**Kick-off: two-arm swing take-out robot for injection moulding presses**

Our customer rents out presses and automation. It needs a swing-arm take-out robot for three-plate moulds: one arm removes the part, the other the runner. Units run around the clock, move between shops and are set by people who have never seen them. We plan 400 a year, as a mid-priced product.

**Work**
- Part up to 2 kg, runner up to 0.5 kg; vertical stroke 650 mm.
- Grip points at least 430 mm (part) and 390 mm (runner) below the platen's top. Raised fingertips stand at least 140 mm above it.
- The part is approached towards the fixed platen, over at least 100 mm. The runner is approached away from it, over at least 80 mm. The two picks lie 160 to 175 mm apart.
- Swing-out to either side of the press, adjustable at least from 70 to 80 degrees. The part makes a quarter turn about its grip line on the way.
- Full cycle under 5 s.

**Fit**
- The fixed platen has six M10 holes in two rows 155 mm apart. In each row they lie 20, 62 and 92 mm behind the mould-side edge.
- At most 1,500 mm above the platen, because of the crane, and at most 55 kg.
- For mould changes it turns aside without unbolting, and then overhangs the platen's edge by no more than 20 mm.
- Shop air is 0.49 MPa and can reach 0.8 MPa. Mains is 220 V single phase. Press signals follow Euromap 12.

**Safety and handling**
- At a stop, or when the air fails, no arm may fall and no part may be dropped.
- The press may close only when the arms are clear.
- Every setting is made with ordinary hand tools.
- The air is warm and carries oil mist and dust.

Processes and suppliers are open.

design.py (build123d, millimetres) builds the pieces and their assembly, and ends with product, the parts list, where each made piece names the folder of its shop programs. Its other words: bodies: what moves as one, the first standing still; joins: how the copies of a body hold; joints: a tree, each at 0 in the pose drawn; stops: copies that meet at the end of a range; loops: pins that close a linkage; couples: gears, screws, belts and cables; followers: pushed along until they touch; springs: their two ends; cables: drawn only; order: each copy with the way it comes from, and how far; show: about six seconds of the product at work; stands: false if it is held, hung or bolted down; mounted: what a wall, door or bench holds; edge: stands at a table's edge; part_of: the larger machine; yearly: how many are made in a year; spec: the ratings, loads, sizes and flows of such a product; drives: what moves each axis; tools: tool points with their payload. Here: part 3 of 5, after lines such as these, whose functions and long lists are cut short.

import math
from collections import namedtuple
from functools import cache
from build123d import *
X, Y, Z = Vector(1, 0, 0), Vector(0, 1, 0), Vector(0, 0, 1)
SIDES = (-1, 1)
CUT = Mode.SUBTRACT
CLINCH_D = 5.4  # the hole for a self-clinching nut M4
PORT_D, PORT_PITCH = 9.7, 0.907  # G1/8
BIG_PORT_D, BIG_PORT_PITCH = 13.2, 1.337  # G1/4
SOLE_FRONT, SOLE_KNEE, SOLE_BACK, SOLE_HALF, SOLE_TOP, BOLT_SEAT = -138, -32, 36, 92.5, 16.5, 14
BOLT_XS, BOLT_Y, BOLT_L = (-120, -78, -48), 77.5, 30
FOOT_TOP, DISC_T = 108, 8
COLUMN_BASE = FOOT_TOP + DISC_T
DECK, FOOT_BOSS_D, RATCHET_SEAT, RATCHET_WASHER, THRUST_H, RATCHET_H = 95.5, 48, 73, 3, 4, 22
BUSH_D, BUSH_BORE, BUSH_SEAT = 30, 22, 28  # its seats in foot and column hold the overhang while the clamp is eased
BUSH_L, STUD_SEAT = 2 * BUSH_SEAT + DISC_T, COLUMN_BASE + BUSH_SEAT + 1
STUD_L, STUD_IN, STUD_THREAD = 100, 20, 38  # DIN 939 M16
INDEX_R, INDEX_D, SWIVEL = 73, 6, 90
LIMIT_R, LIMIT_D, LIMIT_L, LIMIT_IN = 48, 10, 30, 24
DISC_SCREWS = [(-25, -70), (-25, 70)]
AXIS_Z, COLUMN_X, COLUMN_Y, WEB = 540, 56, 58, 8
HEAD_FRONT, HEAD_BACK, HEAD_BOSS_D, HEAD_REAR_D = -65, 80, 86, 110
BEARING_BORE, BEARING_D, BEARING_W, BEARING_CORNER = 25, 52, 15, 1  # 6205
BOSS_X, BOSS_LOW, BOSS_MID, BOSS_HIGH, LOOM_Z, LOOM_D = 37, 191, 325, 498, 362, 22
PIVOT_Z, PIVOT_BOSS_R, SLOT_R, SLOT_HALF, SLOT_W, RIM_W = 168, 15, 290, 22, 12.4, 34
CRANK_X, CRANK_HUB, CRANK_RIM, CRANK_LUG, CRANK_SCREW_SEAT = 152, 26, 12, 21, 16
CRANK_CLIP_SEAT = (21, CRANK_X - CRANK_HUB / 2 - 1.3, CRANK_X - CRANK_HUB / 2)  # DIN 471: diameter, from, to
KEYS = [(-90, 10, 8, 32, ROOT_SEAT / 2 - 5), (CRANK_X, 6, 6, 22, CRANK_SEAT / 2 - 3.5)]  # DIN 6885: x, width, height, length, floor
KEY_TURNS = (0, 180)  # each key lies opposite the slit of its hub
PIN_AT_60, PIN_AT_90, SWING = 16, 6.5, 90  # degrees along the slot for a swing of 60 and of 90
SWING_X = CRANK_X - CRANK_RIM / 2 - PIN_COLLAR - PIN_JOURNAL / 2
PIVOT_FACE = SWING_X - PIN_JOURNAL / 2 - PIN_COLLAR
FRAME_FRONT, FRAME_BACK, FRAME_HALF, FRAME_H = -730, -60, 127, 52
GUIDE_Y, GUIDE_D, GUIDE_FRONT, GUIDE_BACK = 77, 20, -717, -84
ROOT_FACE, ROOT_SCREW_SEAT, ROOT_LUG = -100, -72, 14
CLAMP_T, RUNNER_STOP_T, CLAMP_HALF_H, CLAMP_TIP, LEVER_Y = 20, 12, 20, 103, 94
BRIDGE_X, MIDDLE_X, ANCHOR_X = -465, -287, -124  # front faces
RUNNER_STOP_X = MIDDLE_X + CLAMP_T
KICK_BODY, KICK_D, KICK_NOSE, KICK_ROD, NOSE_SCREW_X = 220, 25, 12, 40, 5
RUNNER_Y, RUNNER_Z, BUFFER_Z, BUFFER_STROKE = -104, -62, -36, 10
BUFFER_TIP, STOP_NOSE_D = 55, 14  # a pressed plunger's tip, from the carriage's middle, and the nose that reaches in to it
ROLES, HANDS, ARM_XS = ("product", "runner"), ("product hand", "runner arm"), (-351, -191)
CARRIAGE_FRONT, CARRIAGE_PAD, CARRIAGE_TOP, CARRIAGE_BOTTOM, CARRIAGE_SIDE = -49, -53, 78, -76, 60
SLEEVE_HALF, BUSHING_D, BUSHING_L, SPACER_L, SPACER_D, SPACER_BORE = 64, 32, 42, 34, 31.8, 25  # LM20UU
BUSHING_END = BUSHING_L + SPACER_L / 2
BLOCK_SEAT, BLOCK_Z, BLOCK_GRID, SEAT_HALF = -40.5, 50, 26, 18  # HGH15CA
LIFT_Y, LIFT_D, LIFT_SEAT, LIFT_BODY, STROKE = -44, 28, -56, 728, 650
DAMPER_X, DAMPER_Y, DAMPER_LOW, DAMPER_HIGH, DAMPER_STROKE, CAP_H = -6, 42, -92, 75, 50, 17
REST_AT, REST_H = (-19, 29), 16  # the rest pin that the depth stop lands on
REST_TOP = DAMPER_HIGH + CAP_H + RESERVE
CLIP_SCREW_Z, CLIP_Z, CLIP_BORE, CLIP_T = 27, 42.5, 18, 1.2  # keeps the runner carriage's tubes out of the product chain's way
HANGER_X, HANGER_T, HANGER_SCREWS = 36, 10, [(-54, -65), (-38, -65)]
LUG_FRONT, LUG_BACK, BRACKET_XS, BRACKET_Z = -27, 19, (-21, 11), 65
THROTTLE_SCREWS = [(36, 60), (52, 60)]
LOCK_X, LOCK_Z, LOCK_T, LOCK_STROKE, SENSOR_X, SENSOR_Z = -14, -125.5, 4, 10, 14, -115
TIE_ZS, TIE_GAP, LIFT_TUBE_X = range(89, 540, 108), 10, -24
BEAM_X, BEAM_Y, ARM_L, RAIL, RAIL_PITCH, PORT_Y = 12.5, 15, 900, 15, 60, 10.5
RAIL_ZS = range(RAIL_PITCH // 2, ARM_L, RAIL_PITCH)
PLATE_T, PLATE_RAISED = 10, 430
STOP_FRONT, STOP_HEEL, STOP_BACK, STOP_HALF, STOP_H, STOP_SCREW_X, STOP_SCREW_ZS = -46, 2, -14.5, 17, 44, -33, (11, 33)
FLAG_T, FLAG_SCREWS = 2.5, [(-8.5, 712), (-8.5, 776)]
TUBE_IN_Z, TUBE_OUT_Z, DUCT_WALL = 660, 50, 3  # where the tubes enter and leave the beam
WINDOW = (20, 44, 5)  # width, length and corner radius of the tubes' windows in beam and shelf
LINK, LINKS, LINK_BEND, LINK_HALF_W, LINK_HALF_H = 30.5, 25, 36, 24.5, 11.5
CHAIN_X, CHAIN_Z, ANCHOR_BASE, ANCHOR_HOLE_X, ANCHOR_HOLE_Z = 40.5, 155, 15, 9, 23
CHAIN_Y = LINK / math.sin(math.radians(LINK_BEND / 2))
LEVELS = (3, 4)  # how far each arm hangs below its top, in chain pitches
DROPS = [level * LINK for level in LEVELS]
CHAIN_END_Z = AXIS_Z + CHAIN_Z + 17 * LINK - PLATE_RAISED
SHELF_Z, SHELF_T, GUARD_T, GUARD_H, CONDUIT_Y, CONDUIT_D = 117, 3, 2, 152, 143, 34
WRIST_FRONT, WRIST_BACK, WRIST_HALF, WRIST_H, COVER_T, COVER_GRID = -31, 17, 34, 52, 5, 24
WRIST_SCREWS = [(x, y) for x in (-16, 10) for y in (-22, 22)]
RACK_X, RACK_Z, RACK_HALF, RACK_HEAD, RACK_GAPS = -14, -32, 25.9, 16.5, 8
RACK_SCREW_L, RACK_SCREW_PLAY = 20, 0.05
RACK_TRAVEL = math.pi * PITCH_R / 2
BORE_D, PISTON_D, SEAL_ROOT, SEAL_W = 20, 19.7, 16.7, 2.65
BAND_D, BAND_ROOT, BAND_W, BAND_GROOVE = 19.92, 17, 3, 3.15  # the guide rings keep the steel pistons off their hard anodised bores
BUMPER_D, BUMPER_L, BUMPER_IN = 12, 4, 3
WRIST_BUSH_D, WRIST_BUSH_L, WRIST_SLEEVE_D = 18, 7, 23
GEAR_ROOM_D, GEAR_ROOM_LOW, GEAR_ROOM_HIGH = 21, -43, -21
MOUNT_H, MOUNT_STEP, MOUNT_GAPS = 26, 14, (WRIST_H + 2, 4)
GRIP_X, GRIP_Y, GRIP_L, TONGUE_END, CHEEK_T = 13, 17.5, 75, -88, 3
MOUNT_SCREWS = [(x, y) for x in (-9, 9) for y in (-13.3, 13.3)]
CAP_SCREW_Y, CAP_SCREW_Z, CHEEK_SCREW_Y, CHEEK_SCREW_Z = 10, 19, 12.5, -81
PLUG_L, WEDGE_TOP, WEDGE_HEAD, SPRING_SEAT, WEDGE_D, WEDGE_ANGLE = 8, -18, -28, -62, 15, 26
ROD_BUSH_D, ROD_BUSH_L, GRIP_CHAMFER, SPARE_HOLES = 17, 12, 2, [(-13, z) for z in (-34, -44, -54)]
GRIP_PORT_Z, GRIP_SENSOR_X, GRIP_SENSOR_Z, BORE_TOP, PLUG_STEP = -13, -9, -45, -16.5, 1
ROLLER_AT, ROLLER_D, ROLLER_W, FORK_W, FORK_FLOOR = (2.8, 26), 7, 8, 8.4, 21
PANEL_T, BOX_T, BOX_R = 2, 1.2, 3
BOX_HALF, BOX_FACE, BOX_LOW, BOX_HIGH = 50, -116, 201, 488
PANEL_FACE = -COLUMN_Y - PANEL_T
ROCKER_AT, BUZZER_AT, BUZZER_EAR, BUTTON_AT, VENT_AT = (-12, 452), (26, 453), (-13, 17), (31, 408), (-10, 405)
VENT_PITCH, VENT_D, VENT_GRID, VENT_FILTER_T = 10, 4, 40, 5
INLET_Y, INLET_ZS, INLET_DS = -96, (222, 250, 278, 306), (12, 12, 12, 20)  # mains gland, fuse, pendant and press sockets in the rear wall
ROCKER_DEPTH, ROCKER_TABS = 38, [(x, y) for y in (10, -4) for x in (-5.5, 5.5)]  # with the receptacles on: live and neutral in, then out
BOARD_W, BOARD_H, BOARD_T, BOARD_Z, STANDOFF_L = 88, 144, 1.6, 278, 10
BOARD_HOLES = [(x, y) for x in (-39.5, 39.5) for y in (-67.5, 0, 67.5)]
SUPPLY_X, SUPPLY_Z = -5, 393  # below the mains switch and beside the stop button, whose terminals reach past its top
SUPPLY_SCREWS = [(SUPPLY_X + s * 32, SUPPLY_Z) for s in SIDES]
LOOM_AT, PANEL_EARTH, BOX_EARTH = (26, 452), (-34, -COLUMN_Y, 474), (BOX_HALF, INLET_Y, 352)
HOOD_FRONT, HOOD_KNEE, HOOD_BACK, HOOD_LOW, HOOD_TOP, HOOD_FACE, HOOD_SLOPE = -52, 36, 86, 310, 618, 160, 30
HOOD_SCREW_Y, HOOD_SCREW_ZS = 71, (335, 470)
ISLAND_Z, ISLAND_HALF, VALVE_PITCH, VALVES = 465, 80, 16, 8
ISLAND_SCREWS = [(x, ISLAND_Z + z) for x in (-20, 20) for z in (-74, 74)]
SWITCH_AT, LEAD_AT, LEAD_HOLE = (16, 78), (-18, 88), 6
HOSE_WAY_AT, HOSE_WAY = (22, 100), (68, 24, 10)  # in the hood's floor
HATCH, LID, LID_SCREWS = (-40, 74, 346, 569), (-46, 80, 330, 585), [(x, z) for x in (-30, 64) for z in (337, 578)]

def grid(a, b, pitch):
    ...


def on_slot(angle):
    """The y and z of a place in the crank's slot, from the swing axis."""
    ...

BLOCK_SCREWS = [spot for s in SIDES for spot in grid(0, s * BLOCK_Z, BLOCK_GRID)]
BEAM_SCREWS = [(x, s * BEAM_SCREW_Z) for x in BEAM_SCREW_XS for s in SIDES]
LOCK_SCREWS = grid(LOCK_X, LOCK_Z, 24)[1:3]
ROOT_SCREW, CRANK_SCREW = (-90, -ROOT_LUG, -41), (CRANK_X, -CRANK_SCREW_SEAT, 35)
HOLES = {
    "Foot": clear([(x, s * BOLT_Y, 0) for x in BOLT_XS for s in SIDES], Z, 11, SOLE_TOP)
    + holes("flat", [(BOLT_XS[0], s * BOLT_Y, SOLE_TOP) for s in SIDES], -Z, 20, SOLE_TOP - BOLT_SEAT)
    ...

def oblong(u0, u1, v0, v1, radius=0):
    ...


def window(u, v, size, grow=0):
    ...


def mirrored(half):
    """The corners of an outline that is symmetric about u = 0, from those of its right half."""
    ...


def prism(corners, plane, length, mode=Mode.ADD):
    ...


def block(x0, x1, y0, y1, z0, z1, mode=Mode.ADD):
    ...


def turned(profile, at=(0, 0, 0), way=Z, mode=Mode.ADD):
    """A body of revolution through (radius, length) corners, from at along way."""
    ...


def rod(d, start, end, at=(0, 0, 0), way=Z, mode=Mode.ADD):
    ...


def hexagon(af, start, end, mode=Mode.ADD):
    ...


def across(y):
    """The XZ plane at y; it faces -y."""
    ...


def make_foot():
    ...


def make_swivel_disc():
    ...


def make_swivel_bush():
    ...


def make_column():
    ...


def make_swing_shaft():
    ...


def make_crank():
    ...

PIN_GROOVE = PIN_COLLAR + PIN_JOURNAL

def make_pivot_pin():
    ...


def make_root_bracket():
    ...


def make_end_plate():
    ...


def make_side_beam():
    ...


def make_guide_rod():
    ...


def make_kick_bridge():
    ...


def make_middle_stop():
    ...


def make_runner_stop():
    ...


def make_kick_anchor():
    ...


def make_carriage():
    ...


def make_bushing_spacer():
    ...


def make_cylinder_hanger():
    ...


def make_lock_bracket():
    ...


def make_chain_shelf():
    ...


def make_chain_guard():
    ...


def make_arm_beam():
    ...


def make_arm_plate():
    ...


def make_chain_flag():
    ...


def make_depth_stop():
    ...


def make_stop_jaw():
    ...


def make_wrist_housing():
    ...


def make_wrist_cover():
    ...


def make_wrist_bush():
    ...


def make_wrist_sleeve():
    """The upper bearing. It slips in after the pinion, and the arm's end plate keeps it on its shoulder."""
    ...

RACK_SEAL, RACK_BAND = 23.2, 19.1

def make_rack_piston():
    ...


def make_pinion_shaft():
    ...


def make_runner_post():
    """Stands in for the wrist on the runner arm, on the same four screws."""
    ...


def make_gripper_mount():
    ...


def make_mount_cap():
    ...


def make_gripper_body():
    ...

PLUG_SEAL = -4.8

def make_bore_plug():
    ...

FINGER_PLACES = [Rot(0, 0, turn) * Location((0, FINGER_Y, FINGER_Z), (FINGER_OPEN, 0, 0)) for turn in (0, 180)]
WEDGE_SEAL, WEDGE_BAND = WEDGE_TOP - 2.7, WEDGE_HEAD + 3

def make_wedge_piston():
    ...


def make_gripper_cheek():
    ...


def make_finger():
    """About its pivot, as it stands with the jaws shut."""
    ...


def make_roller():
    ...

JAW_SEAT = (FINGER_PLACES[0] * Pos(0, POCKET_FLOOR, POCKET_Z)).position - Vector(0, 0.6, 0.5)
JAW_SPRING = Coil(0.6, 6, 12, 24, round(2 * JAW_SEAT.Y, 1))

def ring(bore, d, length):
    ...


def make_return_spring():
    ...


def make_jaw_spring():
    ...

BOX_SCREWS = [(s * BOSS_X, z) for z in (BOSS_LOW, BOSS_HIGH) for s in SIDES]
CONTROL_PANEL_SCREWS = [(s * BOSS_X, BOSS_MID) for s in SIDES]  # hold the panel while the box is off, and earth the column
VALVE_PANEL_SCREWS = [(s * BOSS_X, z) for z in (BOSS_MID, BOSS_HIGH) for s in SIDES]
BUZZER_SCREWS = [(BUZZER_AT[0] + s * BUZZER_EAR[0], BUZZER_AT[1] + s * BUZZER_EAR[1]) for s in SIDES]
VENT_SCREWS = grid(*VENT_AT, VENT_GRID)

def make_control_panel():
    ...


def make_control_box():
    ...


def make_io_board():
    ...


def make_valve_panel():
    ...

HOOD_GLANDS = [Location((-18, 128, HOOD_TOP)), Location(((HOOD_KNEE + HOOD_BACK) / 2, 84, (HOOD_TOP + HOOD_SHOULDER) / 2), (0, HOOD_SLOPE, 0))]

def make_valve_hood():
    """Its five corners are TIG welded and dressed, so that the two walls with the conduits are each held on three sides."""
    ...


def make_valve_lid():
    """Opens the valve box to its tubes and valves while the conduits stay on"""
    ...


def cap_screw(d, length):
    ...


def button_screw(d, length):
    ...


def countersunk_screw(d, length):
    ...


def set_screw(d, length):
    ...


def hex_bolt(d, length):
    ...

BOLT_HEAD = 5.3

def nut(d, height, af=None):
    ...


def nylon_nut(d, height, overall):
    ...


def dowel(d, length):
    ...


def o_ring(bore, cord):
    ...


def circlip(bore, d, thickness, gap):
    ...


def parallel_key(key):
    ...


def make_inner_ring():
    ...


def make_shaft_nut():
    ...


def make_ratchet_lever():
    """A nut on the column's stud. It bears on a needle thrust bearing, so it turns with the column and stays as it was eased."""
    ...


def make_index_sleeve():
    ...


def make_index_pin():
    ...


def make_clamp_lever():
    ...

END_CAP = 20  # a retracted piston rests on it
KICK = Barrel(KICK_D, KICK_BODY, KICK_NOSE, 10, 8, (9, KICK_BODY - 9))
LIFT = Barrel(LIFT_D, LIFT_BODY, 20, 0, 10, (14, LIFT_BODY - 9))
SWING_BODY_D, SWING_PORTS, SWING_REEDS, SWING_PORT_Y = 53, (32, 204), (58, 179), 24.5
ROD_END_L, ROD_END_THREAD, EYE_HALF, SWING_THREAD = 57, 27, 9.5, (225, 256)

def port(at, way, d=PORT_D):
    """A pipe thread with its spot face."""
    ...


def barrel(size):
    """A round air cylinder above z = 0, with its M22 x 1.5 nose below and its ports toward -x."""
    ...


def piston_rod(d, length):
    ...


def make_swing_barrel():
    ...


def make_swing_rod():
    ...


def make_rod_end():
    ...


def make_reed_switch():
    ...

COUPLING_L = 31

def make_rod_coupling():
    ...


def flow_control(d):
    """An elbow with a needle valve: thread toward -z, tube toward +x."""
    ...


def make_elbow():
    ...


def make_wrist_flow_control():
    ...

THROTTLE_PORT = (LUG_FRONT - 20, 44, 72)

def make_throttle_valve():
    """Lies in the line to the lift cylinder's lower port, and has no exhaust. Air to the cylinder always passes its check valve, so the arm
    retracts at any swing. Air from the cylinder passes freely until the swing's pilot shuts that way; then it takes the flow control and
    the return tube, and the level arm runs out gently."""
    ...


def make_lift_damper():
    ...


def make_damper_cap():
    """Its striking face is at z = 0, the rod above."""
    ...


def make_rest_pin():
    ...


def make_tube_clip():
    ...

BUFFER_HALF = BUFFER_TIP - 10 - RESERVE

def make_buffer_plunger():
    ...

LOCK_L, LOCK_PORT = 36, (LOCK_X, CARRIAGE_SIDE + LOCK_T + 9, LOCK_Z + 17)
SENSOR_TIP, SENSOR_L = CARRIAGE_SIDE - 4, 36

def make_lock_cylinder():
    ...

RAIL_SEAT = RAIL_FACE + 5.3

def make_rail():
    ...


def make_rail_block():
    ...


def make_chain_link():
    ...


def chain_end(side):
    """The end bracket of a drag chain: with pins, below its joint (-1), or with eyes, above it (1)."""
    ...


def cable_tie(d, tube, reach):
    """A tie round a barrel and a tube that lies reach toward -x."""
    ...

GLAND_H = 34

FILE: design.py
def make_conduit_gland():
    with BuildPart() as gland:
        turned([(16, -11), (16, 0), (21, 0), (21, 7), (19.5, 8), (20.5, GLAND_H, 2)])
        rod(27, -11, GLAND_H, mode=CUT)
    return gland.part


GRIP_TAB_T, GRIP_SENSOR_TOP = 3, GRIP_SENSOR_Z + 32
GRIP_SOCKET, SOCKET_THREAD, PLUG_MOUTH = (GRIP_SENSOR_X, GRIP_Y + 5, GRIP_SENSOR_TOP + 2), 5, (18, 0, 13)  # M8, IEC 61076-2-104


def make_grip_sensor():
    """Reads the magnet on the piston. It is slid in its slot until it is on with a sprue in the jaws, and off with them open or empty."""
    with BuildPart() as sensor:
        block(GRIP_SENSOR_X - 4.2, GRIP_SENSOR_X + 4.2, GRIP_Y, GRIP_Y + 9.5, GRIP_SENSOR_Z + 10, GRIP_SENSOR_TOP)
        rod(8, -2, SOCKET_THREAD, GRIP_SOCKET)
        block(GRIP_SENSOR_X - 4, GRIP_SENSOR_X + 4, GRIP_Y, GRIP_Y + GRIP_TAB_T, GRIP_SENSOR_Z - 9, GRIP_SENSOR_TOP)
        prism(window(GRIP_SENSOR_X, GRIP_SENSOR_Z, (3.2, 11, 1.5)), across(GRIP_Y), -GRIP_TAB_T, CUT)
    return sensor.part


def make_sensor_plug():
    reach, _, high = PLUG_MOUTH
    with BuildPart() as plug:
        turned([(4.75, 0), (4.75, high + 5, 2)])
        turned([(4, 0), (2.5, reach)], (0, 0, high), X)
        rod(8, 0, SOCKET_THREAD, mode=CUT)
    return plug.part


ISLAND_BASE, ISLAND_TOP, VALVE_TOP, CHECK_TOP, VALVE_MOUTH = COLUMN_Y + PANEL_T, COLUMN_Y + PANEL_T + 18, 96, 108, 114
VALVE_ZS = [ISLAND_Z + (k - (VALVES - 1) / 2) * VALVE_PITCH for k in range(VALVES)]
SWING_VALVE, LIFT_VALVES, KICK_VALVES, GRIP_VALVES, DUMP_VALVE = VALVE_ZS[0], VALVE_ZS[1:3], VALVE_ZS[3:5], VALVE_ZS[5:7], VALVE_ZS[7]
VALVE_X, VALVE_HALF, COIL_L, LOCK_PORT_XS, GALLERY_Z = 6, 31, 22, (-7, 7), 74
VALVE_PORT_XS = [VALVE_X + s * 10 for s in SIDES]
BRANCH_PORTS = [(x, CHECK_TOP, SWING_VALVE) for x in VALVE_PORT_XS]
PLUGGED_PORTS = [(VALVE_PORT_XS[1], CHECK_TOP, z) for z in GRIP_VALVES]  # the grippers are single-acting
ISLAND_PLUG = (VALVE_X + VALVE_HALF + COIL_L / 2, (ISLAND_TOP + VALVE_TOP) / 2, SWING_VALVE - 18)
BRANCH_H, OUT_BRANCH, IN_BRANCH = 20, [(5, 5), (-5, 5), (-5, -5), (5, -5)], [(0, 5), (0, -5)]  # swing cylinder, wrist, slow-down pilots


def make_valve_island():
    with BuildPart() as island:
        block(-29, 29, ISLAND_BASE, ISLAND_TOP, ISLAND_Z - ISLAND_HALF, ISLAND_Z + ISLAND_HALF)
        for z in VALVE_ZS:
            block(VALVE_X - VALVE_HALF, VALVE_X + VALVE_HALF, ISLAND_TOP, VALVE_TOP, z - 7.5, z + 7.5)
            if z != DUMP_VALVE:
                block(VALVE_X - 23, VALVE_X + 23, VALVE_TOP, CHECK_TOP, z - 7.5, z + 7.5)  # the pilot check valves; plain port plates for the grippers
            for s in (1,) if z == DUMP_VALVE else SIDES:
                block(VALVE_X + s * VALVE_HALF, VALVE_X + s * (VALVE_HALF + COIL_L), ISLAND_TOP + 1, VALVE_TOP - 1, z - 7, z + 7)
        for x, z in [(x, z) for x in VALVE_PORT_XS for z in LIFT_VALVES + KICK_VALVES] + [(VALVE_PORT_XS[0], z) for z in GRIP_VALVES]:
            rod(12, CHECK_TOP, VALVE_MOUTH, (x, 0, z), Y)
        for at in BRANCH_PORTS + PLUGGED_PORTS:
            port(at, -Y)
        rod(15, 0, 12, ISLAND_PLUG)
        for x, z, d in [(x, GALLERY_Z, 9) for x in LOCK_PORT_XS] + [(0, -GALLERY_Z, 12)]:  # the locks lie behind the dump valve, the inlet before it
            rod(d, ISLAND_TOP, VALVE_MOUTH, (x, 0, ISLAND_Z + z), Y)
        for s in SIDES:  # silencers
            turned([(5, 0), (4, 14)], (s * 10, ISLAND_BASE + 9, ISLAND_Z + ISLAND_HALF))
        for x, z in ISLAND_SCREWS:
            rod(4.5, ISLAND_BASE, ISLAND_TOP, (x, 0, z), Y, CUT)
    return island.part


def branch(outlets):
    """A swivelling push-in fitting with several outlets: the first for 6 mm tube, the others for 4 mm."""
    with BuildPart() as fitting:
        rod(PORT_D, -5, 0)
        hexagon(13, 0, 8)
        for n, at in enumerate(outlets):
            rod(9 if n else 10.5, 6.5, BRANCH_H, (*at, 0))
    return fitting.part


def make_port_plug():
    with BuildPart() as plug:
        turned([(PORT_D / 2, -5), (PORT_D / 2, 0), (7, 0), (7, 3, 0.5)])
        hexagon(5, -1, 3, CUT)
    return plug.part


FILTER_AT = (14, 90, 230)


def make_filter_regulator():
    x, y, z = FILTER_AT
    with BuildPart() as unit:
        prism(mirrored([(BOSS_X + 8, BOSS_LOW - 8, 3), (BOSS_X + 8, z + 14, 3)]), across(COLUMN_Y), -2)
        block(x - 14, x + 14, COLUMN_Y + 2, y, z + 2, z + 14)
        prism(oblong(x - 20, x + 20, y - 20, y + 20, 4), Plane.XY.offset(z - 14), 28)
        turned([(4, -84), (4, -76), (15, -74, 8), (16, -14), (16, 26), (13, 26), (13, 52, 3)], FILTER_AT)
        rod(30, 20, 34, FILTER_AT, Y)  # gauge
        rod(14, -34, 34, FILTER_AT, X)
        for s in SIDES:
            rod(5.5, 0, 2, (s * BOSS_X, COLUMN_Y, BOSS_LOW), Y, CUT)
    return unit.part


def make_pressure_switch():
    with BuildPart() as switch:
        rod(PORT_D, -9, 0)
        hexagon(14, 0, 6)
        prism(oblong(-20, 20, -11, 11, 2), Plane.XY.offset(6), 48)
        turned([(6, 54), (6, 76), (7, 76), (7, 82)], (5, 0, 0))
        turned([(4, 54), (4, 66), (2, 66), (2, 78), (4.5, 78), (4.5, 86)], (-11, 0, 0))
        rod(16, 11, 14, (3, 0, 36), -Y)
    return switch.part


def make_power_supply():
    with BuildPart() as supply:
        for half, deep, low, high in ((25.5, 28, -39, 27), (22, 16, 27, 39), (38, 1.5, -7, 7)):  # case, terminals, feet
            block(SUPPLY_X - half, SUPPLY_X + half, PANEL_FACE - deep, PANEL_FACE, SUPPLY_Z + low, SUPPLY_Z + high)
        for x, z in SUPPLY_SCREWS:
            rod(4.5, -2, 0, (x, PANEL_FACE, z), Y, CUT)
    return supply.part


def make_rocker_switch():
    with BuildPart() as switch:
        prism(oblong(-12.5, 12.5, -16.5, 16.5, 1.5), Plane.XY, 2)
        prism([(-12, 2), (12, 2), (12, 6), (0, 3.5), (-12, 3)], Plane.YZ.offset(-9), 18)
        block(-10.9, 10.9, -14.9, 14.9, -18, 0)
        prism(mirrored([(14.9, -7), (15.5, -BOX_T - 0.05)]), Plane.YZ.offset(-4), 8)  # snap wings
        for x, y in ROCKER_TABS:
            block(x - 4.5, x + 4.5, y - 2.5, y + 2.5, -ROCKER_DEPTH, -18)
    return switch.part


def make_buzzer():
    with BuildPart() as buzzer:
        rod(24, -14, 0)
        with BuildSketch():
            SlotCenterPoint((0, 0), BUZZER_EAR, 8)
        extrude(amount=-5)
        rod(4, -3, 0, mode=CUT)
        for s in SIDES:
            rod(3, -5, 0, (s * BUZZER_EAR[0], s * BUZZER_EAR[1], 0), mode=CUT)
    return buzzer.part


def make_vent_filter():
    """Keeps dust out of the box"""
    with BuildPart() as frame:
        prism(oblong(-25, 25, -25, 25, 4), Plane.XY, -VENT_FILTER_T)
        rod(46, -3, 0, mode=CUT)
        for at in grid(0, 0, VENT_GRID):
            rod(3, -VENT_FILTER_T, 0, (*at, 0), mode=CUT)
    return frame.part


def panel_part(d, inside, head):
    """A part that a nut holds in a round hole: its thread toward -z, its head through (radius, height) corners."""
    with BuildPart() as piece:
        turned([(d / 2, -inside), (d / 2, 0), *head])
    return piece.part


def make_mains_gland():
    with BuildPart() as gland:
        turned([(6, -8), (6, 5.5), (8.35, 5.5), (8.35, 16), (6, 22)])
        hexagon(15, 0, 3.5)
        rod(7, -8, 22, mode=CUT)
    return gland.part


def make_earth_stud():
    with BuildPart() as stud:
        turned([(2, 0), (2, 9.5), (1.5, 10)])
    return stud.part


LUG_MOUTH = (14, 0, 2.5)


def make_earth_lug():
    with BuildPart() as lug:
        prism([(-4, -4, 3.9), (8, -4, 1), (8, 4, 1), (-4, 4, 3.9)], Plane.XY, 0.8)
        rod(4.6, 6, LUG_MOUTH[0], (0, 0, LUG_MOUTH[2]), X)
        rod(4.3, 0, 1, mode=CUT)
    return lug.part


@cache
def make_clinch_nut():
    with BuildPart() as piece:
        turned([(CLINCH_D / 2, -0.9), (CLINCH_D / 2, 0), (3.95, 0), (3.95, 2)])
        rod(4, -1, 2, mode=CUT)
    return piece.part


def grommet(hole, bore, sheet):
    r, lip = hole / 2, hole / 2 + 2.5
    with BuildPart() as piece:
        turned([(lip, -1.5), (lip, 0), (r, 0), (r, sheet), (lip, sheet), (lip, sheet + 1.5)])
        rod(bore, -2, 4, mode=CUT)
    return piece.part


def oblong_grommet(size, sheet):
    with BuildPart() as piece:
        prism(window(0, 0, size), Plane.XY, sheet)
        for z in (-1, sheet):
            prism(window(0, 0, size, 1.5), Plane.XY.offset(z), 1)
        prism(window(0, 0, size, -1.2), Plane.XY.offset(-1), sheet + 2, CUT)
    return piece.part


# ---------------------------------------------------------------- places

def facing(at, way, toward=None):
    """The place at a point with the piece's z along way, and its x along toward."""
    return Location(Plane(at, x_dir=toward, z_dir=way))


def chain_bends(level):
    """The bend at each joint of a drag chain whose arm hangs so many pitches below its top."""
    sine = lambda k: math.sin(math.radians(k * LINK_BEND))
    entry = math.degrees(math.asin(CHAIN_Y / LINK / 2 - sine(1) - sine(2)))
    arch = [LINK_BEND / 2, *[LINK_BEND] * 4, LINK_BEND / 2] if level % 2 else [entry, LINK_BEND - entry, *[LINK_BEND] * 3, LINK_BEND - entry, entry]
    return ([0] * (18 - level // 2) + arch + [0] * LINKS)[:LINKS]


def chain_places(carriage, level):
    place, places = carriage * Pos(CHAIN_X, CHAIN_Y, CHAIN_Z), []
    for angle in chain_bends(level):
        places.append(place * Rot(angle, 0, 0))
        place = places[-1] * Pos(0, 0, LINK)
    return places


PLATEN = Pos(0, 0, BOLT_L - BOLT_SEAT)  # the top of the press platen; the tip of the bolt in it is the lowest point
FRAME = Pos(0, 0, AXIS_Z)
CARRIAGES = [Pos(x, 0, AXIS_Z) for x in ARM_XS]
ARMS = [Pos(x, 0, PLATE_RAISED - drop) for x, drop in zip(ARM_XS, DROPS)]
WRIST, POST = (arm * Pos(0, 0, -PLATE_T) for arm in ARMS)
RACK = WRIST * Pos(RACK_X, -RACK_TRAVEL / 2, RACK_Z)
COVERS = [WRIST * facing((RACK_X, s * WRIST_HALF, RACK_Z), Y * s, X) for s in SIDES]
GRIPPERS = [arm * Pos(0, 0, -PLATE_T - gap - MOUNT_H) for arm, gap in zip(ARMS, MOUNT_GAPS)]
FINGERS = [gripper * place for gripper in GRIPPERS for place in FINGER_PLACES]
CHAINS = [chain_places(carriage, level) for carriage, level in zip(CARRIAGES, LEVELS)]
LIFTS = [carriage * Pos(0, LIFT_Y, LIFT_SEAT) for carriage in CARRIAGES]
KICKERS = [facing((BRIDGE_X, 0, AXIS_Z), -X, -Z), CARRIAGES[1] * facing((HANGER_X, RUNNER_Y, RUNNER_Z), -X, Y)]
SWINGER = Location((SWING_X, 0, PIVOT_Z), (PIN_AT_60, 0, 0))
CRANK_PIN = FRAME * facing((CRANK_X - CRANK_RIM / 2, *on_slot(PIN_AT_60)), -X, Y)
PIVOT_PINS = [facing((PIVOT_FACE, 0, PIVOT_Z), X, Y), CRANK_PIN]
LEVERS = [Location((x + CLAMP_T / 2, s * LEVER_Y, AXIS_Z + CLAMP_HALF_H), (0, 0, turn))
          for x, s, turn in ((BRIDGE_X, -1, 0), (BRIDGE_X, 1, 228), (MIDDLE_X, -1, 165), (ANCHOR_X, -1, 5))]
FLOW_CONTROLS = (
    [lift * facing((1 - LIFT_D / 2, 0, z), -X, Z * s) for lift in LIFTS for z, s in zip(LIFT.ports, (1, -1))]
    + [kicker * facing((1 - KICK_D / 2, 0, z), -X, way)
       for kicker, ways in zip(KICKERS, ((Y, -Z), (Z, -Z))) for z, way in zip(KICK.ports, ways)]
    + [carriage * facing(THROTTLE_PORT, -X, Y) for carriage in CARRIAGES])
SWING_CONTROLS = [SWINGER * facing((0, SWING_PORT_Y, z), Y, Z * s) for z, s in zip(SWING_PORTS, (1, -1))]
ELBOWS = ([carriage * facing(LOCK_PORT, Z, Y) for carriage in CARRIAGES]
          + [gripper * facing((0, GRIP_Y, GRIP_PORT_Z), Y, X + Z) for gripper in GRIPPERS])
WRIST_CONTROLS = [cover * Pos(0, 0, COVER_T) for cover in COVERS]
SENSOR_PLUGS = ([carriage * facing((SENSOR_X, SENSOR_TIP + SENSOR_L - SOCKET_THREAD, SENSOR_Z), Y, Z) for carriage in CARRIAGES]
                + [gripper * facing(GRIP_SOCKET, Z, X + Y) for gripper in GRIPPERS])
BRANCHES = [facing(at, Y, X) for at in BRANCH_PORTS]
BOARD = facing((0, -COLUMN_Y - STANDOFF_L, BOARD_Z), -Y, X)
INLETS = [facing((BOX_HALF, INLET_Y, z), X, Z) for z in INLET_ZS]
EARTH_STUDS = [facing(PANEL_EARTH, -Y, -Z), facing(BOX_EARTH, -X, -Z)]
EARTH_LUGS = [stud * Pos(0, 0, t) for stud, t in zip(EARTH_STUDS, (PANEL_T, BOX_T))]
DAMPER_TIPS = (DAMPER_LOW - CAP_H - DAMPER_STROKE, REST_TOP)
DAMPER_CAPS = [carriage * facing((DAMPER_X, DAMPER_Y, z), Z * s) for carriage in CARRIAGES for z, s in zip(DAMPER_TIPS, (1, -1))]
DEPTH_STOPS = [carriage * Pos(0, 0, DAMPER_TIPS[1]) for carriage in CARRIAGES]
KICK_TIE_ZS, KICK_TUBE = ((62, 152), (110, 152)), KICK_D / 2 + 4
STEADY_TIP = LIFT_Y - math.sqrt((LIFT_D / 2) ** 2 - (8 - 1.9) ** 2)


def on_box(x, z, out=0):
    return facing((x, BOX_FACE - out, z), -Y, X)


def lay(piece, places):
    return [PLATEN * place * piece for place in places]


def each(frames, spots, way, toward=None):
    return [frame * facing(at, way, toward) for frame in frames for at in spots]


def clinched(frames, piece):
    """The places of the self-clinching nuts behind a piece's holes."""
    return [frame * facing(h.at + h.way * h.depth, h.way) for frame in frames for h in HOLES[piece] if h.d == CLINCH_D]


HERE = [Location()]

if __name__ == "__main__":
    bearings = each([FRAME], [(HEAD_FRONT, 0, 0), (HEAD_BACK - BEARING_W, 0, 0)], X)
    glands = HOOD_GLANDS + [carriage * Pos(CHAIN_X, CONDUIT_Y, SHELF_Z) for carriage in CARRIAGES]
    guide_ring = circlip(BAND_ROOT, BAND_D, BAND_W, 1)
    assembly = Compound(children=[
        PLATEN * make_foot(),  # Foot-1
        PLATEN * Pos(BOLT_XS[0], -BOLT_Y, BOLT_SEAT) * cap_screw(10, BOLT_L),  # Platen bolt-1
        PLATEN * Pos(0, 0, FOOT_TOP) * make_swivel_disc(),  # Swivel disc-1
        *lay(countersunk_screw(6, 16), [Pos(*at, COLUMN_BASE - 0.48) for at in DISC_SCREWS]),  # Disc screw
        PLATEN * Pos(0, 0, FOOT_TOP - BUSH_SEAT) * make_swivel_bush(),  # Swivel bush-1
        PLATEN * make_column(),  # Column-1
        PLATEN * Pos(0, 0, STUD_SEAT - STUD_L) * dowel(16, STUD_L + STUD_IN),  # Swivel stud-1
        PLATEN * Location((0, 0, RATCHET_SEAT - RATCHET_WASHER - THRUST_H), (0, 0, SWIVEL / 2)) * make_ratchet_lever(),  # Ratchet lever-1
        PLATEN * Pos(0, 0, RATCHET_SEAT - RATCHET_WASHER - THRUST_H) * ring(17, 30, THRUST_H),  # Thrust bearing-1
        PLATEN * Pos(0, 0, RATCHET_SEAT - RATCHET_WASHER) * ring(17, 30, RATCHET_WASHER),  # Ratchet washer-1
        PLATEN * Pos(LIMIT_R, 0, COLUMN_BASE + LIMIT_IN - LIMIT_L) * dowel(LIMIT_D, LIMIT_L),  # Limit pin-1
        PLATEN * Pos(-INDEX_R, 0, COLUMN_BASE) * make_index_sleeve(),  # Index sleeve-1
        PLATEN * Pos(-INDEX_R, 0, COLUMN_BASE) * make_index_pin(),  # Index pin-1
        *lay(ring(34.2, BEARING_D, BEARING_W), bearings),  # Bearing outer ring
        *lay(make_inner_ring(), bearings),  # Bearing inner ring
        *lay(circlip(46, 55, 2, 14), each([FRAME], [(HEAD_FRONT + BEARING_W, 0, 0), (HEAD_BACK - BEARING_W - 2, 0, 0)], X)),  # Bearing circlip
        PLATEN * FRAME * make_swing_shaft(),  # Swing shaft-1
        PLATEN * FRAME * facing((HEAD_BACK, 0, 0), X) * make_shaft_nut(),  # Shaft nut-1

        PLATEN * FRAME * Pos(KEYS[0][0], 0, KEYS[0][4]) * parallel_key(KEYS[0]),  # Root key-1
        PLATEN * FRAME * Rot(KEY_TURNS[1], 0, 0) * Pos(KEYS[1][0], 0, KEYS[1][4]) * parallel_key(KEYS[1]),  # Crank key-1
        PLATEN * FRAME * facing((CRANK_CLIP_SEAT[2], 0, 0), -X) * circlip(CRANK_CLIP_SEAT[0], 26.6, 1.2, 3),  # Crank circlip-1
        PLATEN * FRAME * make_crank(),  # Crank-1
        *lay(cap_screw(8, 30), each([FRAME], [CRANK_SCREW, ROOT_SCREW], -Y)),  # Hub screw
        *lay(make_pivot_pin(), PIVOT_PINS),  # Pivot pin
        *lay(circlip(10, 20, 1.2, 8.3), each(PIVOT_PINS, [(0, 0, PIN_GROOVE)], Z)),  # Pivot clip
        PLATEN * CRANK_PIN * Pos(0, 0, -CRANK_RIM - 2.5) * ring(13, 24, 2.5),  # Crank washer-1
        PLATEN * CRANK_PIN * facing((0, 0, -CRANK_RIM - 2.5), -Z) * nylon_nut(12, 10.8, 14.4),  # Crank nut-1
        PLATEN * SWINGER * make_swing_barrel(),  # Swing barrel-1
        PLATEN * SWINGER * make_swing_rod(),  # Swing rod-1
        PLATEN * SWINGER * Pos(0, 0, SLOT_R) * make_rod_end(),  # Rod end-1
        PLATEN * SWINGER * Pos(0, 0, SLOT_R - ROD_END_L - 7) * nut(14, 7),  # Rod end nut-1
        *lay(make_reed_switch(), [SWINGER * Location((0, 0, z), (0, 0, -90)) for z in SWING_REEDS]),  # Reed switch
        PLATEN * FRAME * make_root_bracket(),  # Root bracket-1
        PLATEN * FRAME * make_end_plate(),  # End plate-1
        *lay(make_side_beam(), [FRAME * Rot(turn, 0, 0) for turn in (180, 0)]),  # Side beam
        *lay(button_screw(6, 16), [FRAME * facing((x, s * FRAME_HALF, z), Y * s) for s in SIDES for x, z in BEAM_SCREWS]),  # Beam screw
        *lay(make_guide_rod(), each([FRAME], [(GUIDE_FRONT, s * GUIDE_Y, 0) for s in SIDES], X)),  # Guide rod
        *lay(cap_screw(8, 20), each([FRAME], [(FRAME_FRONT + 9, s * GUIDE_Y, 0) for s in SIDES], -X)),  # Front guide screw
        *lay(cap_screw(8, 25), each([FRAME], [(ROOT_SCREW_SEAT, s * GUIDE_Y, 0) for s in SIDES], X)),  # Rear guide screw
        PLATEN * Pos(BRIDGE_X, 0, AXIS_Z) * make_kick_bridge(),  # Kick bridge-1
        PLATEN * Pos(MIDDLE_X, 0, AXIS_Z) * make_middle_stop(),  # Middle stop-1
        PLATEN * Pos(RUNNER_STOP_X, 0, AXIS_Z) * make_runner_stop(),  # Runner stop-1
        PLATEN * Pos(RUNNER_STOP_X + RUNNER_STOP_T / 2, -LEVER_Y, AXIS_Z + CLAMP_HALF_H) * cap_screw(6, 35),  # Runner stop screw-1
        PLATEN * Pos(ANCHOR_X, 0, AXIS_Z) * make_kick_anchor(),  # Kick anchor-1
        *lay(make_clamp_lever(), LEVERS),  # Clamp lever
        PLATEN * CARRIAGES[0] * facing((-BUFFER_TIP - BOLT_HEAD, -GUIDE_Y, BUFFER_Z), X, Y) * hex_bolt(8, 60),  # Bridge stop bolt-1
        PLATEN * CARRIAGES[1] * facing((BUFFER_TIP + BOLT_HEAD, -GUIDE_Y, BUFFER_Z), -X, Y) * hex_bolt(8, 25),  # Anchor stop bolt-1
        *lay(nut(8, 4), each([FRAME], [(x, -GUIDE_Y, BUFFER_Z) for x in (BRIDGE_X + CLAMP_T, ANCHOR_X - 4)], X, Y)),  # Stop bolt nut
        *lay(barrel(KICK), KICKERS),  # Kick barrel
        *lay(piston_rod(KICK.rod, KICK_ROD + KICK_BODY - END_CAP), each(KICKERS, [(0, 0, -KICK_ROD)], Z)),  # Kick rod
        *lay(nut(8, 4), each([FRAME], [(ARM_XS[0] + CARRIAGE_PAD - COUPLING_L, 0, 0), (ANCHOR_X, RUNNER_Y, RUNNER_Z)], -X, Y)),  # Kick rod nut
        *lay(set_screw(5, 6), [facing(kicker.position + Vector(NOSE_SCREW_X, 0, -11 - 6), -Z) for kicker in KICKERS]),  # Nose screw
        PLATEN * CARRIAGES[0] * facing((CARRIAGE_PAD, 0, 0), -X) * make_rod_coupling(),  # Rod coupling-1
        PLATEN * CARRIAGES[1] * make_cylinder_hanger(),  # Cylinder hanger-1
        *lay(cap_screw(6, 20), each(CARRIAGES[1:], [(HANGER_X + HANGER_T, *at) for at in HANGER_SCREWS], X)),  # Hanger screw
        *lay(make_carriage(), CARRIAGES),  # Carriage
        *lay(ring(GUIDE_D + 0.04, BUSHING_D, BUSHING_L), each(CARRIAGES, [(x, s * GUIDE_Y, 0) for x in (SPACER_L / 2, -BUSHING_END) for s in SIDES], X)),  # Ball bushing
        *lay(make_bushing_spacer(), each(CARRIAGES, [(-SPACER_L / 2, s * GUIDE_Y, 0) for s in SIDES], X)),  # Bushing spacer
        *lay(circlip(28, 33.7, 1.2, 9), each(CARRIAGES, [(x, s * GUIDE_Y, 0) for x in (BUSHING_END, -BUSHING_END - 1.2) for s in SIDES], X)),  # Bushing circlip
        *lay(ring(4.1, 14, 2 * BUFFER_HALF), each(CARRIAGES, [(-BUFFER_HALF, -GUIDE_Y, BUFFER_Z)], X)),  # Kick absorber
        *lay(make_buffer_plunger(), [c * facing((s * BUFFER_TIP, -GUIDE_Y, BUFFER_Z), X * -s) for c in CARRIAGES for s in SIDES]),  # Kick absorber plunger
        *lay(nut(14, 7), each(CARRIAGES, [(12, -GUIDE_Y, BUFFER_Z)], X, Y)),  # Kick absorber nut
        *lay(make_lift_damper(), each(CARRIAGES, [(DAMPER_X, DAMPER_Y, DAMPER_LOW)], Z)),  # Lift absorber
        *lay(piston_rod(6, 80), each(DAMPER_CAPS, [(0, 0, 8)], Z)),  # Lift absorber rod
        *lay(make_damper_cap(), DAMPER_CAPS),  # Lift absorber cap
        *lay(nut(20, 10), each(CARRIAGES, [(DAMPER_X, DAMPER_Y, CARRIAGE_BOTTOM)], -Z, X)),  # Lift absorber nut
        *lay(make_rest_pin(), each(CARRIAGES, [(*REST_AT, REST_TOP - REST_H)], Z, X)),  # Rest pin
        PLATEN * CARRIAGES[1] * make_tube_clip(),  # Tube clip-1
        PLATEN * CARRIAGES[1] * facing((CARRIAGE_FRONT - CLIP_T, 0, CLIP_SCREW_Z), -X) * button_screw(4, 8),  # Tube clip screw-1
        *lay(barrel(LIFT), LIFTS),  # Lift barrel
        *lay(set_screw(5, 6), each(CARRIAGES, [(s * 8, STEADY_TIP - 6, BRACKET_Z) for s in SIDES], -Y)),  # Steady screw
        *lay(make_rail_block(), each(CARRIAGES, [(0, 0, s * BLOCK_Z) for s in SIDES], Z, X)),  # Rail block
        *lay(cap_screw(4, 8), each(CARRIAGES, [(CARRIAGE_FRONT + 4.5, *at) for at in BLOCK_SCREWS], -X)),  # Block screw
        *lay(make_throttle_valve(), CARRIAGES),  # Throttle valve
        *lay(cap_screw(3, 25), each(CARRIAGES, [(THROTTLE_PORT[0], *at) for at in THROTTLE_SCREWS], -X)),  # Throttle screw
        *lay(make_lock_bracket(), CARRIAGES),  # Lock bracket
        *lay(make_lock_cylinder(), CARRIAGES),  # Lock cylinder
        *lay(piston_rod(8, 32), each(CARRIAGES, [(LOCK_X, CARRIAGE_SIDE - 2, LOCK_Z)], Y)),  # Lock pin
        *lay(cap_screw(4, 40), each(CARRIAGES, [(x, CARRIAGE_SIDE + LOCK_T + LOCK_L, z) for x, z in LOCK_SCREWS], Y)),  # Lock screw
        *lay(piston_rod(8, SENSOR_L), each(CARRIAGES, [(SENSOR_X, SENSOR_TIP, SENSOR_Z)], Y)),  # Arm up switch
        *lay(nut(8, 4), each(CARRIAGES, [(SENSOR_X, CARRIAGE_SIDE + LOCK_T, SENSOR_Z)], Y, Z)),  # Arm up switch nut
        *lay(make_chain_shelf(), CARRIAGES),  # Chain shelf
        *lay(make_chain_guard(), CARRIAGES),  # Chain guard
        *lay(cap_screw(5, 12), each(CARRIAGES, [(x, CARRIAGE_SIDE + t, s * BRACKET_Z) for t, s in ((LOCK_T, -1), (SHELF_T, 1)) for x in BRACKET_XS], Y)),  # Bracket screw
        *lay(chain_end(-1), each(CARRIAGES, [(CHAIN_X, CHAIN_Y, CHAIN_Z)], Z, X)),  # Chain fixed end
        *lay(chain_end(1), each(ARMS, [(CHAIN_X, 0, CHAIN_END_Z)], -Z, X)),  # Chain moving end
        *lay(make_chain_link(), CHAINS[0] + CHAINS[1]),  # Chain link
        *lay(make_clinch_nut(), clinched(CARRIAGES, "Chain guard")),  # Fixed end nut
        *lay(make_clinch_nut(), clinched(ARMS, "Chain flag")),  # Moving end nut
        *lay(button_screw(4, 12), each(CARRIAGES, [h.at - Y * 6 for h in HOLES["Chain guard"]], -Y)),  # Fixed end screw
        *lay(button_screw(4, 12), each(ARMS, [h.at + Y * 6 for h in HOLES["Chain flag"]], Y)),  # Moving end screw
        *lay(make_arm_beam(), ARMS),  # Arm beam
        *lay(oblong_grommet(WINDOW, DUCT_WALL), each(ARMS, [(BEAM_X, 0, z) for z in (TUBE_OUT_Z, TUBE_IN_Z)], -X, Y)),  # Beam grommet
        *lay(oblong_grommet(WINDOW, SHELF_T), each(CARRIAGES, [(CHAIN_X, CHAIN_Y, SHELF_Z)], -Z, Y)),  # Shelf grommet
        *lay(make_rail(), ARMS),  # Profile rail
        *lay(cap_screw(4, 16), each(ARMS, [(RAIL_SEAT, 0, z) for z in RAIL_ZS], -X)),  # Rail screw
        *lay(make_chain_flag(), ARMS),  # Chain flag
        *lay(button_screw(4, 10), each(ARMS, [(x, -BEAM_Y - FLAG_T, z) for x, z in FLAG_SCREWS], -Y)),  # Flag screw
        *lay(make_arm_plate(), ARMS),  # Arm plate
        *lay(cap_screw(5, 20), each(ARMS, [(0, s * PORT_Y, 5.5 - PLATE_T) for s in SIDES], -Z)),  # Plate screw
        *lay(piston_rod(LIFT.rod, AXIS_Z + LIFT_SEAT + LIFT_BODY - END_CAP - PLATE_RAISED + PLATE_T + 8), each(ARMS, [(0, LIFT_Y, -PLATE_T - 8)], Z)),  # Lift rod
        *lay(nut(10, 5), each(ARMS, [(0, LIFT_Y, 0), (0, LIFT_Y, -PLATE_T - 5)], Z, X)),  # Lift rod nut
        *lay(make_depth_stop(), DEPTH_STOPS),  # Depth stop
        *lay(make_stop_jaw(), DEPTH_STOPS),  # Stop jaw
        *lay(cap_screw(6, 25), each(DEPTH_STOPS, [(STOP_SCREW_X, 6 - STOP_HALF, z) for z in STOP_SCREW_ZS], -Y)),  # Stop screw
        PLATEN * WRIST * make_wrist_housing(),  # Wrist housing-1
        *lay(cap_screw(4, 20), each(ARMS[:1], [(*at, 0) for at in WRIST_SCREWS], Z)),  # Wrist screw
        *lay(make_wrist_cover(), COVERS),  # Wrist cover
        *lay(o_ring(21, 2), each(COVERS, [(0, 0, -0.75)], Z)),  # Cover seal
        *lay(cap_screw(4, 12), each(COVERS, [(*at, COVER_T) for at in grid(0, 0, COVER_GRID)], Z)),  # Cover screw
        PLATEN * WRIST * Pos(0, 0, GEAR_ROOM_LOW - WRIST_BUSH_L) * make_wrist_bush(),  # Wrist bush-1
        PLATEN * WRIST * Pos(0, 0, GEAR_ROOM_HIGH) * make_wrist_sleeve(),  # Wrist sleeve-1
        PLATEN * RACK * make_rack_piston(),  # Rack piston-1
        *lay(o_ring(16, 2), each([RACK], [(0, s * RACK_SEAL, 0) for s in SIDES], Y)),  # Rack seal
        *lay(guide_ring, each([RACK], [(0, s * RACK_BAND - BAND_W / 2, 0) for s in SIDES], Y, X)),  # Rack guide ring
        *lay(ring(6, BUMPER_D, BUMPER_L), [RACK * facing((0, s * (RACK_HALF - BUMPER_IN), 0), Y * s) for s in SIDES]),  # Rack bumper
        PLATEN * WRIST * make_pinion_shaft(),  # Pinion shaft-1
        PLATEN * WRIST * facing((RACK_X - PISTON_D / 2 - RACK_SCREW_PLAY - RACK_SCREW_L, 0, RACK_Z), -X) * cap_screw(8, RACK_SCREW_L),  # Rack screw-1
        PLATEN * WRIST * facing((WRIST_FRONT, 0, RACK_Z), -X, Y) * nut(8, 4),  # Rack screw nut-1
        PLATEN * POST * make_runner_post(),  # Runner post-1
        *lay(cap_screw(4, 14), each(ARMS[1:], [(*at, 0) for at in WRIST_SCREWS], Z)),  # Post screw
        *lay(make_gripper_mount(), GRIPPERS),  # Gripper mount
        *lay(cap_screw(3, 16), each(GRIPPERS, [(*at, 8) for at in MOUNT_SCREWS], Z)),  # Mount screw
        *lay(make_mount_cap(), GRIPPERS),  # Mount cap
        *lay(cap_screw(4, 12), each(GRIPPERS, [(3 - GRIP_X, s * CAP_SCREW_Y, CAP_SCREW_Z) for s in SIDES], -X)),  # Cap screw
        *lay(make_gripper_body(), GRIPPERS),  # Gripper body
        *lay(make_bore_plug(), GRIPPERS),  # Bore plug
        *lay(o_ring(17, 2), each(GRIPPERS, [(0, 0, PLUG_SEAL)], Z)),  # Plug seal
        *lay(make_wedge_piston(), GRIPPERS),  # Wedge piston
        *lay(o_ring(16, 2), each(GRIPPERS, [(0, 0, WEDGE_SEAL)], Z)),  # Piston seal
        *lay(guide_ring, each(GRIPPERS, [(0, 0, WEDGE_BAND - BAND_W / 2)], Z)),  # Piston guide ring
        *lay(ring(WEDGE_D, ROD_BUSH_D, ROD_BUSH_L), each(GRIPPERS, [(0, 0, SPRING_SEAT - ROD_BUSH_L)], Z)),  # Rod bush
        *lay(ring(8.1, 18, 4), each(GRIPPERS, [(0, 0, WEDGE_TOP)], Z)),  # Piston magnet
        *lay(make_return_spring(), each(GRIPPERS, [(0, 0, SPRING_SEAT)], Z)),  # Return spring
        *lay(make_gripper_cheek(), [g * Rot(0, 0, turn) * Pos(GRIP_X - CHEEK_T, 0, 0) for g in GRIPPERS for turn in (0, 180)]),  # Gripper cheek
        *lay(button_screw(3, 8), [g * facing((e * GRIP_X, s * CHEEK_SCREW_Y, CHEEK_SCREW_Z), X * e) for g in GRIPPERS for e in (1, -1) for s in SIDES]),  # Cheek screw
        *lay(dowel(4, 2 * GRIP_X), each(GRIPPERS, [(-GRIP_X, h.at.Y, h.at.Z) for h in HOLES["Gripper cheek"][:3]], X)),  # Cheek pin
        *lay(make_finger(), FINGERS),  # Finger
        *lay(make_roller(), each(FINGERS, [(0, *ROLLER_AT)], X)),  # Roller
        *lay(dowel(3, 18), each(FINGERS, [(-9, *ROLLER_AT)], X)),  # Roller pin
        *lay(make_jaw_spring(), each(GRIPPERS, [(0, -JAW_SPRING.fitted_length / 2, JAW_SEAT.Z)], Y)),  # Jaw spring
        *lay(make_grip_sensor(), GRIPPERS),  # Grip switch
        *lay(cap_screw(3, 8), each(GRIPPERS, [(GRIP_SENSOR_X, GRIP_Y + GRIP_TAB_T, GRIP_SENSOR_Z)], Y)),  # Grip switch screw
        *lay(make_sensor_plug(), SENSOR_PLUGS),  # Sensor plug
        *lay(flow_control(PORT_D), FLOW_CONTROLS),  # Flow control
        *lay(flow_control(BIG_PORT_D), SWING_CONTROLS),  # Swing flow control
        *lay(make_wrist_flow_control(), WRIST_CONTROLS),  # Wrist flow control
        *lay(make_elbow(), ELBOWS),  # Elbow
        *lay(cable_tie(LIFT_D, 8, -LIFT_TUBE_X), each(CARRIAGES, [(0, LIFT_Y, z + s * TIE_GAP / 2) for z in TIE_ZS for s in SIDES], Z, X)),  # Lift tie
        *lay(cable_tie(KICK_D, 6, KICK_TUBE), [kicker * Pos(0, 0, z) for kicker, zs in zip(KICKERS, KICK_TIE_ZS) for z in zs]),  # Kick tie
        PLATEN * make_control_panel(),  # Control panel-1
        *lay(button_screw(5, 12), each(HERE, [(x, PANEL_FACE, z) for x, z in CONTROL_PANEL_SCREWS], -Y)),  # Control panel screw
        PLATEN * make_control_box(),  # Control box-1
        *lay(cap_screw(5, 12), each(HERE, [(x, PANEL_FACE - BOX_T, z) for x, z in BOX_SCREWS], -Y)),  # Box screw
        PLATEN * BOARD * make_io_board(),  # IO board-1
        *lay(ring(3, 4.2, STANDOFF_L), each([BOARD], [(*at, -STANDOFF_L) for at in BOARD_HOLES], Z)),  # Standoff
        *lay(button_screw(3, 6), each([BOARD], [(*at, BOARD_T) for at in BOARD_HOLES], Z)),  # Board screw
        PLATEN * make_power_supply(),  # Power supply-1
        *lay(button_screw(4, 6), each(HERE, [(x, PANEL_FACE - 1.5, z) for x, z in SUPPLY_SCREWS], -Y)),  # Supply screw
        *lay(make_clinch_nut(), clinched(HERE, "Control panel")),  # Supply nut
        *lay(make_earth_stud(), EARTH_STUDS),  # Earth stud
        *lay(make_earth_lug(), EARTH_LUGS),  # Earth lug
        *lay(ring(4.3, 9, 0.8), each(EARTH_LUGS, [(0, 0, 0.8)], Z)),  # Earth washer
        *lay(nylon_nut(4, 3.2, 5), each(EARTH_LUGS, [(0, 0, 1.6)], Z)),  # Earth nut
        PLATEN * on_box(*ROCKER_AT) * make_rocker_switch(),  # Mains switch-1
        PLATEN * on_box(*BUZZER_AT, -BOX_T) * make_buzzer(),  # Buzzer-1
        *lay(button_screw(3, 6), [on_box(*at) for at in BUZZER_SCREWS]),  # Buzzer screw
        PLATEN * on_box(*VENT_AT, -BOX_T) * make_vent_filter(),  # Vent filter-1
        *lay(button_screw(3, 6), [on_box(*at) for at in VENT_SCREWS]),  # Vent screw
        PLATEN * on_box(*BUTTON_AT) * panel_part(16, 22, [(13, 0), (13, 6), (11, 11), (8.1, 11), (8.1, 2)]),  # Stop button body-1
        PLATEN * on_box(*BUTTON_AT, 6) * panel_part(16, 1, [(8, 9, 3)]),  # Stop button cap-1
        PLATEN * on_box(*BUTTON_AT, -BOX_T - 3) * nut(16, 3, 19),  # Stop button nut-1
        PLATEN * INLETS[0] * make_mains_gland(),  # Mains gland-1
        PLATEN * INLETS[1] * panel_part(12, 22, [(7.5, 0), (7.5, 3), (6, 3), (6, 11, 1)]),  # Fuse holder-1
        PLATEN * INLETS[2] * panel_part(12, 10, [(7.5, 0), (7.5, 2), (6, 2), (6, 8), (4.6, 8), (4.6, 2)]),  # Pendant socket-1
        PLATEN * INLETS[3] * panel_part(20, 10, [(13, 0), (13, 4), (11.5, 4), (11.5, 22), (10, 22), (10, 8)]),  # Press socket-1
        *lay(nut(12, 3, 15), each(INLETS[:3], [(0, 0, -BOX_T - 3)], Z, X)),  # Panel nut
        PLATEN * INLETS[3] * Pos(0, 0, -BOX_T - 3) * nut(20, 3, 24),  # Press socket nut-1
        *lay(grommet(LOOM_D, 18, PANEL_T), [facing((x, s * COLUMN_Y, z), Y * s) for s, (x, z) in zip(SIDES, (LOOM_AT, (0, LOOM_Z)))]),  # Grommet
        PLATEN * make_valve_panel(),  # Valve panel-1
        *lay(button_screw(5, 12), each(HERE, [(x, ISLAND_BASE, z) for x, z in VALVE_PANEL_SCREWS + BOX_SCREWS[:2]], Y)),  # Panel screw
        PLATEN * make_valve_island(),  # Valve island-1
        PLATEN * BRANCHES[0] * branch(OUT_BRANCH),  # Swing out branch-1
        PLATEN * BRANCHES[1] * branch(IN_BRANCH),  # Swing in branch-1
        *lay(make_port_plug(), each(HERE, PLUGGED_PORTS, Y)),  # Port plug
        *lay(make_clinch_nut(), clinched(HERE, "Valve panel")),  # Valve panel nut
        *lay(cap_screw(4, 25), each(HERE, [(x, ISLAND_TOP, z) for x, z in ISLAND_SCREWS], Y)),  # Island screw
        PLATEN * make_valve_hood(),  # Valve hood-1
        PLATEN * Pos(*HOSE_WAY_AT, HOOD_LOW) * oblong_grommet(HOSE_WAY, BOX_T),  # Hood grommet-1
        PLATEN * make_valve_lid(),  # Valve lid-1
        *lay(make_clinch_nut(), clinched(HERE, "Valve hood")),  # Lid nut
        *lay(button_screw(4, 6), each(HERE, [(x, HOOD_FACE + BOX_T, z) for x, z in LID_SCREWS], Y)),  # Lid screw
        *lay(button_screw(4, 6), [facing((x, HOOD_SCREW_Y, z), X * x) for x in (HOOD_FRONT, HOOD_BACK) for z in HOOD_SCREW_ZS]),  # Hood screw
        PLATEN * make_filter_regulator(),  # Filter regulator-1
        PLATEN * Pos(*SWITCH_AT, HOOD_TOP) * make_pressure_switch(),  # Pressure switch-1
        PLATEN * Pos(*SWITCH_AT, HOOD_TOP - BOX_T - 3) * nut(PORT_D, 3, 14),  # Pressure switch nut-1
        PLATEN * Pos(*LEAD_AT, HOOD_TOP - BOX_T) * grommet(LEAD_HOLE, 3.4, BOX_T),  # Lead grommet-1
        *lay(make_conduit_gland(), glands),  # Conduit gland
        *lay(nut(32, 6, 38), [place * Location((0, 0, -t - 6), (0, 0, 30)) for place, t in zip(glands, (BOX_T, BOX_T, SHELF_T, SHELF_T))]),  # Gland nut
    ])


# ---------------------------------------------------------------- tubes and cables

def lifted(at):
    return PLATEN.position + Vector(at)


def via(body, place, *points):
    """Points (at, way) of a cable on a body, given in the coordinates of place."""
    return [[body, (place * Pos(*at)).position, (Location((0, 0, 0), place.orientation) * Pos(*way)).position.normalized()] for at, way in points]


def cable(d, points, finish="black rubber"):
    return {"d": d, "finish": finish, "through": [[body, lifted(at), way] for body, at, way in points]}


def fixed(*points):
    return via("column", Location(), *points)


def into(body, fitting, mouth):
    return via(body, fitting, (Vector(mouth) + X * 4, -X), (mouth, -X))


def through_plug(body, plug):
    """A sensor's lead, as far as the contacts in its moulded plug."""
    return into(body, plug, PLUG_MOUTH) + via(body, plug, ((0, 0, SOCKET_THREAD), -Z))
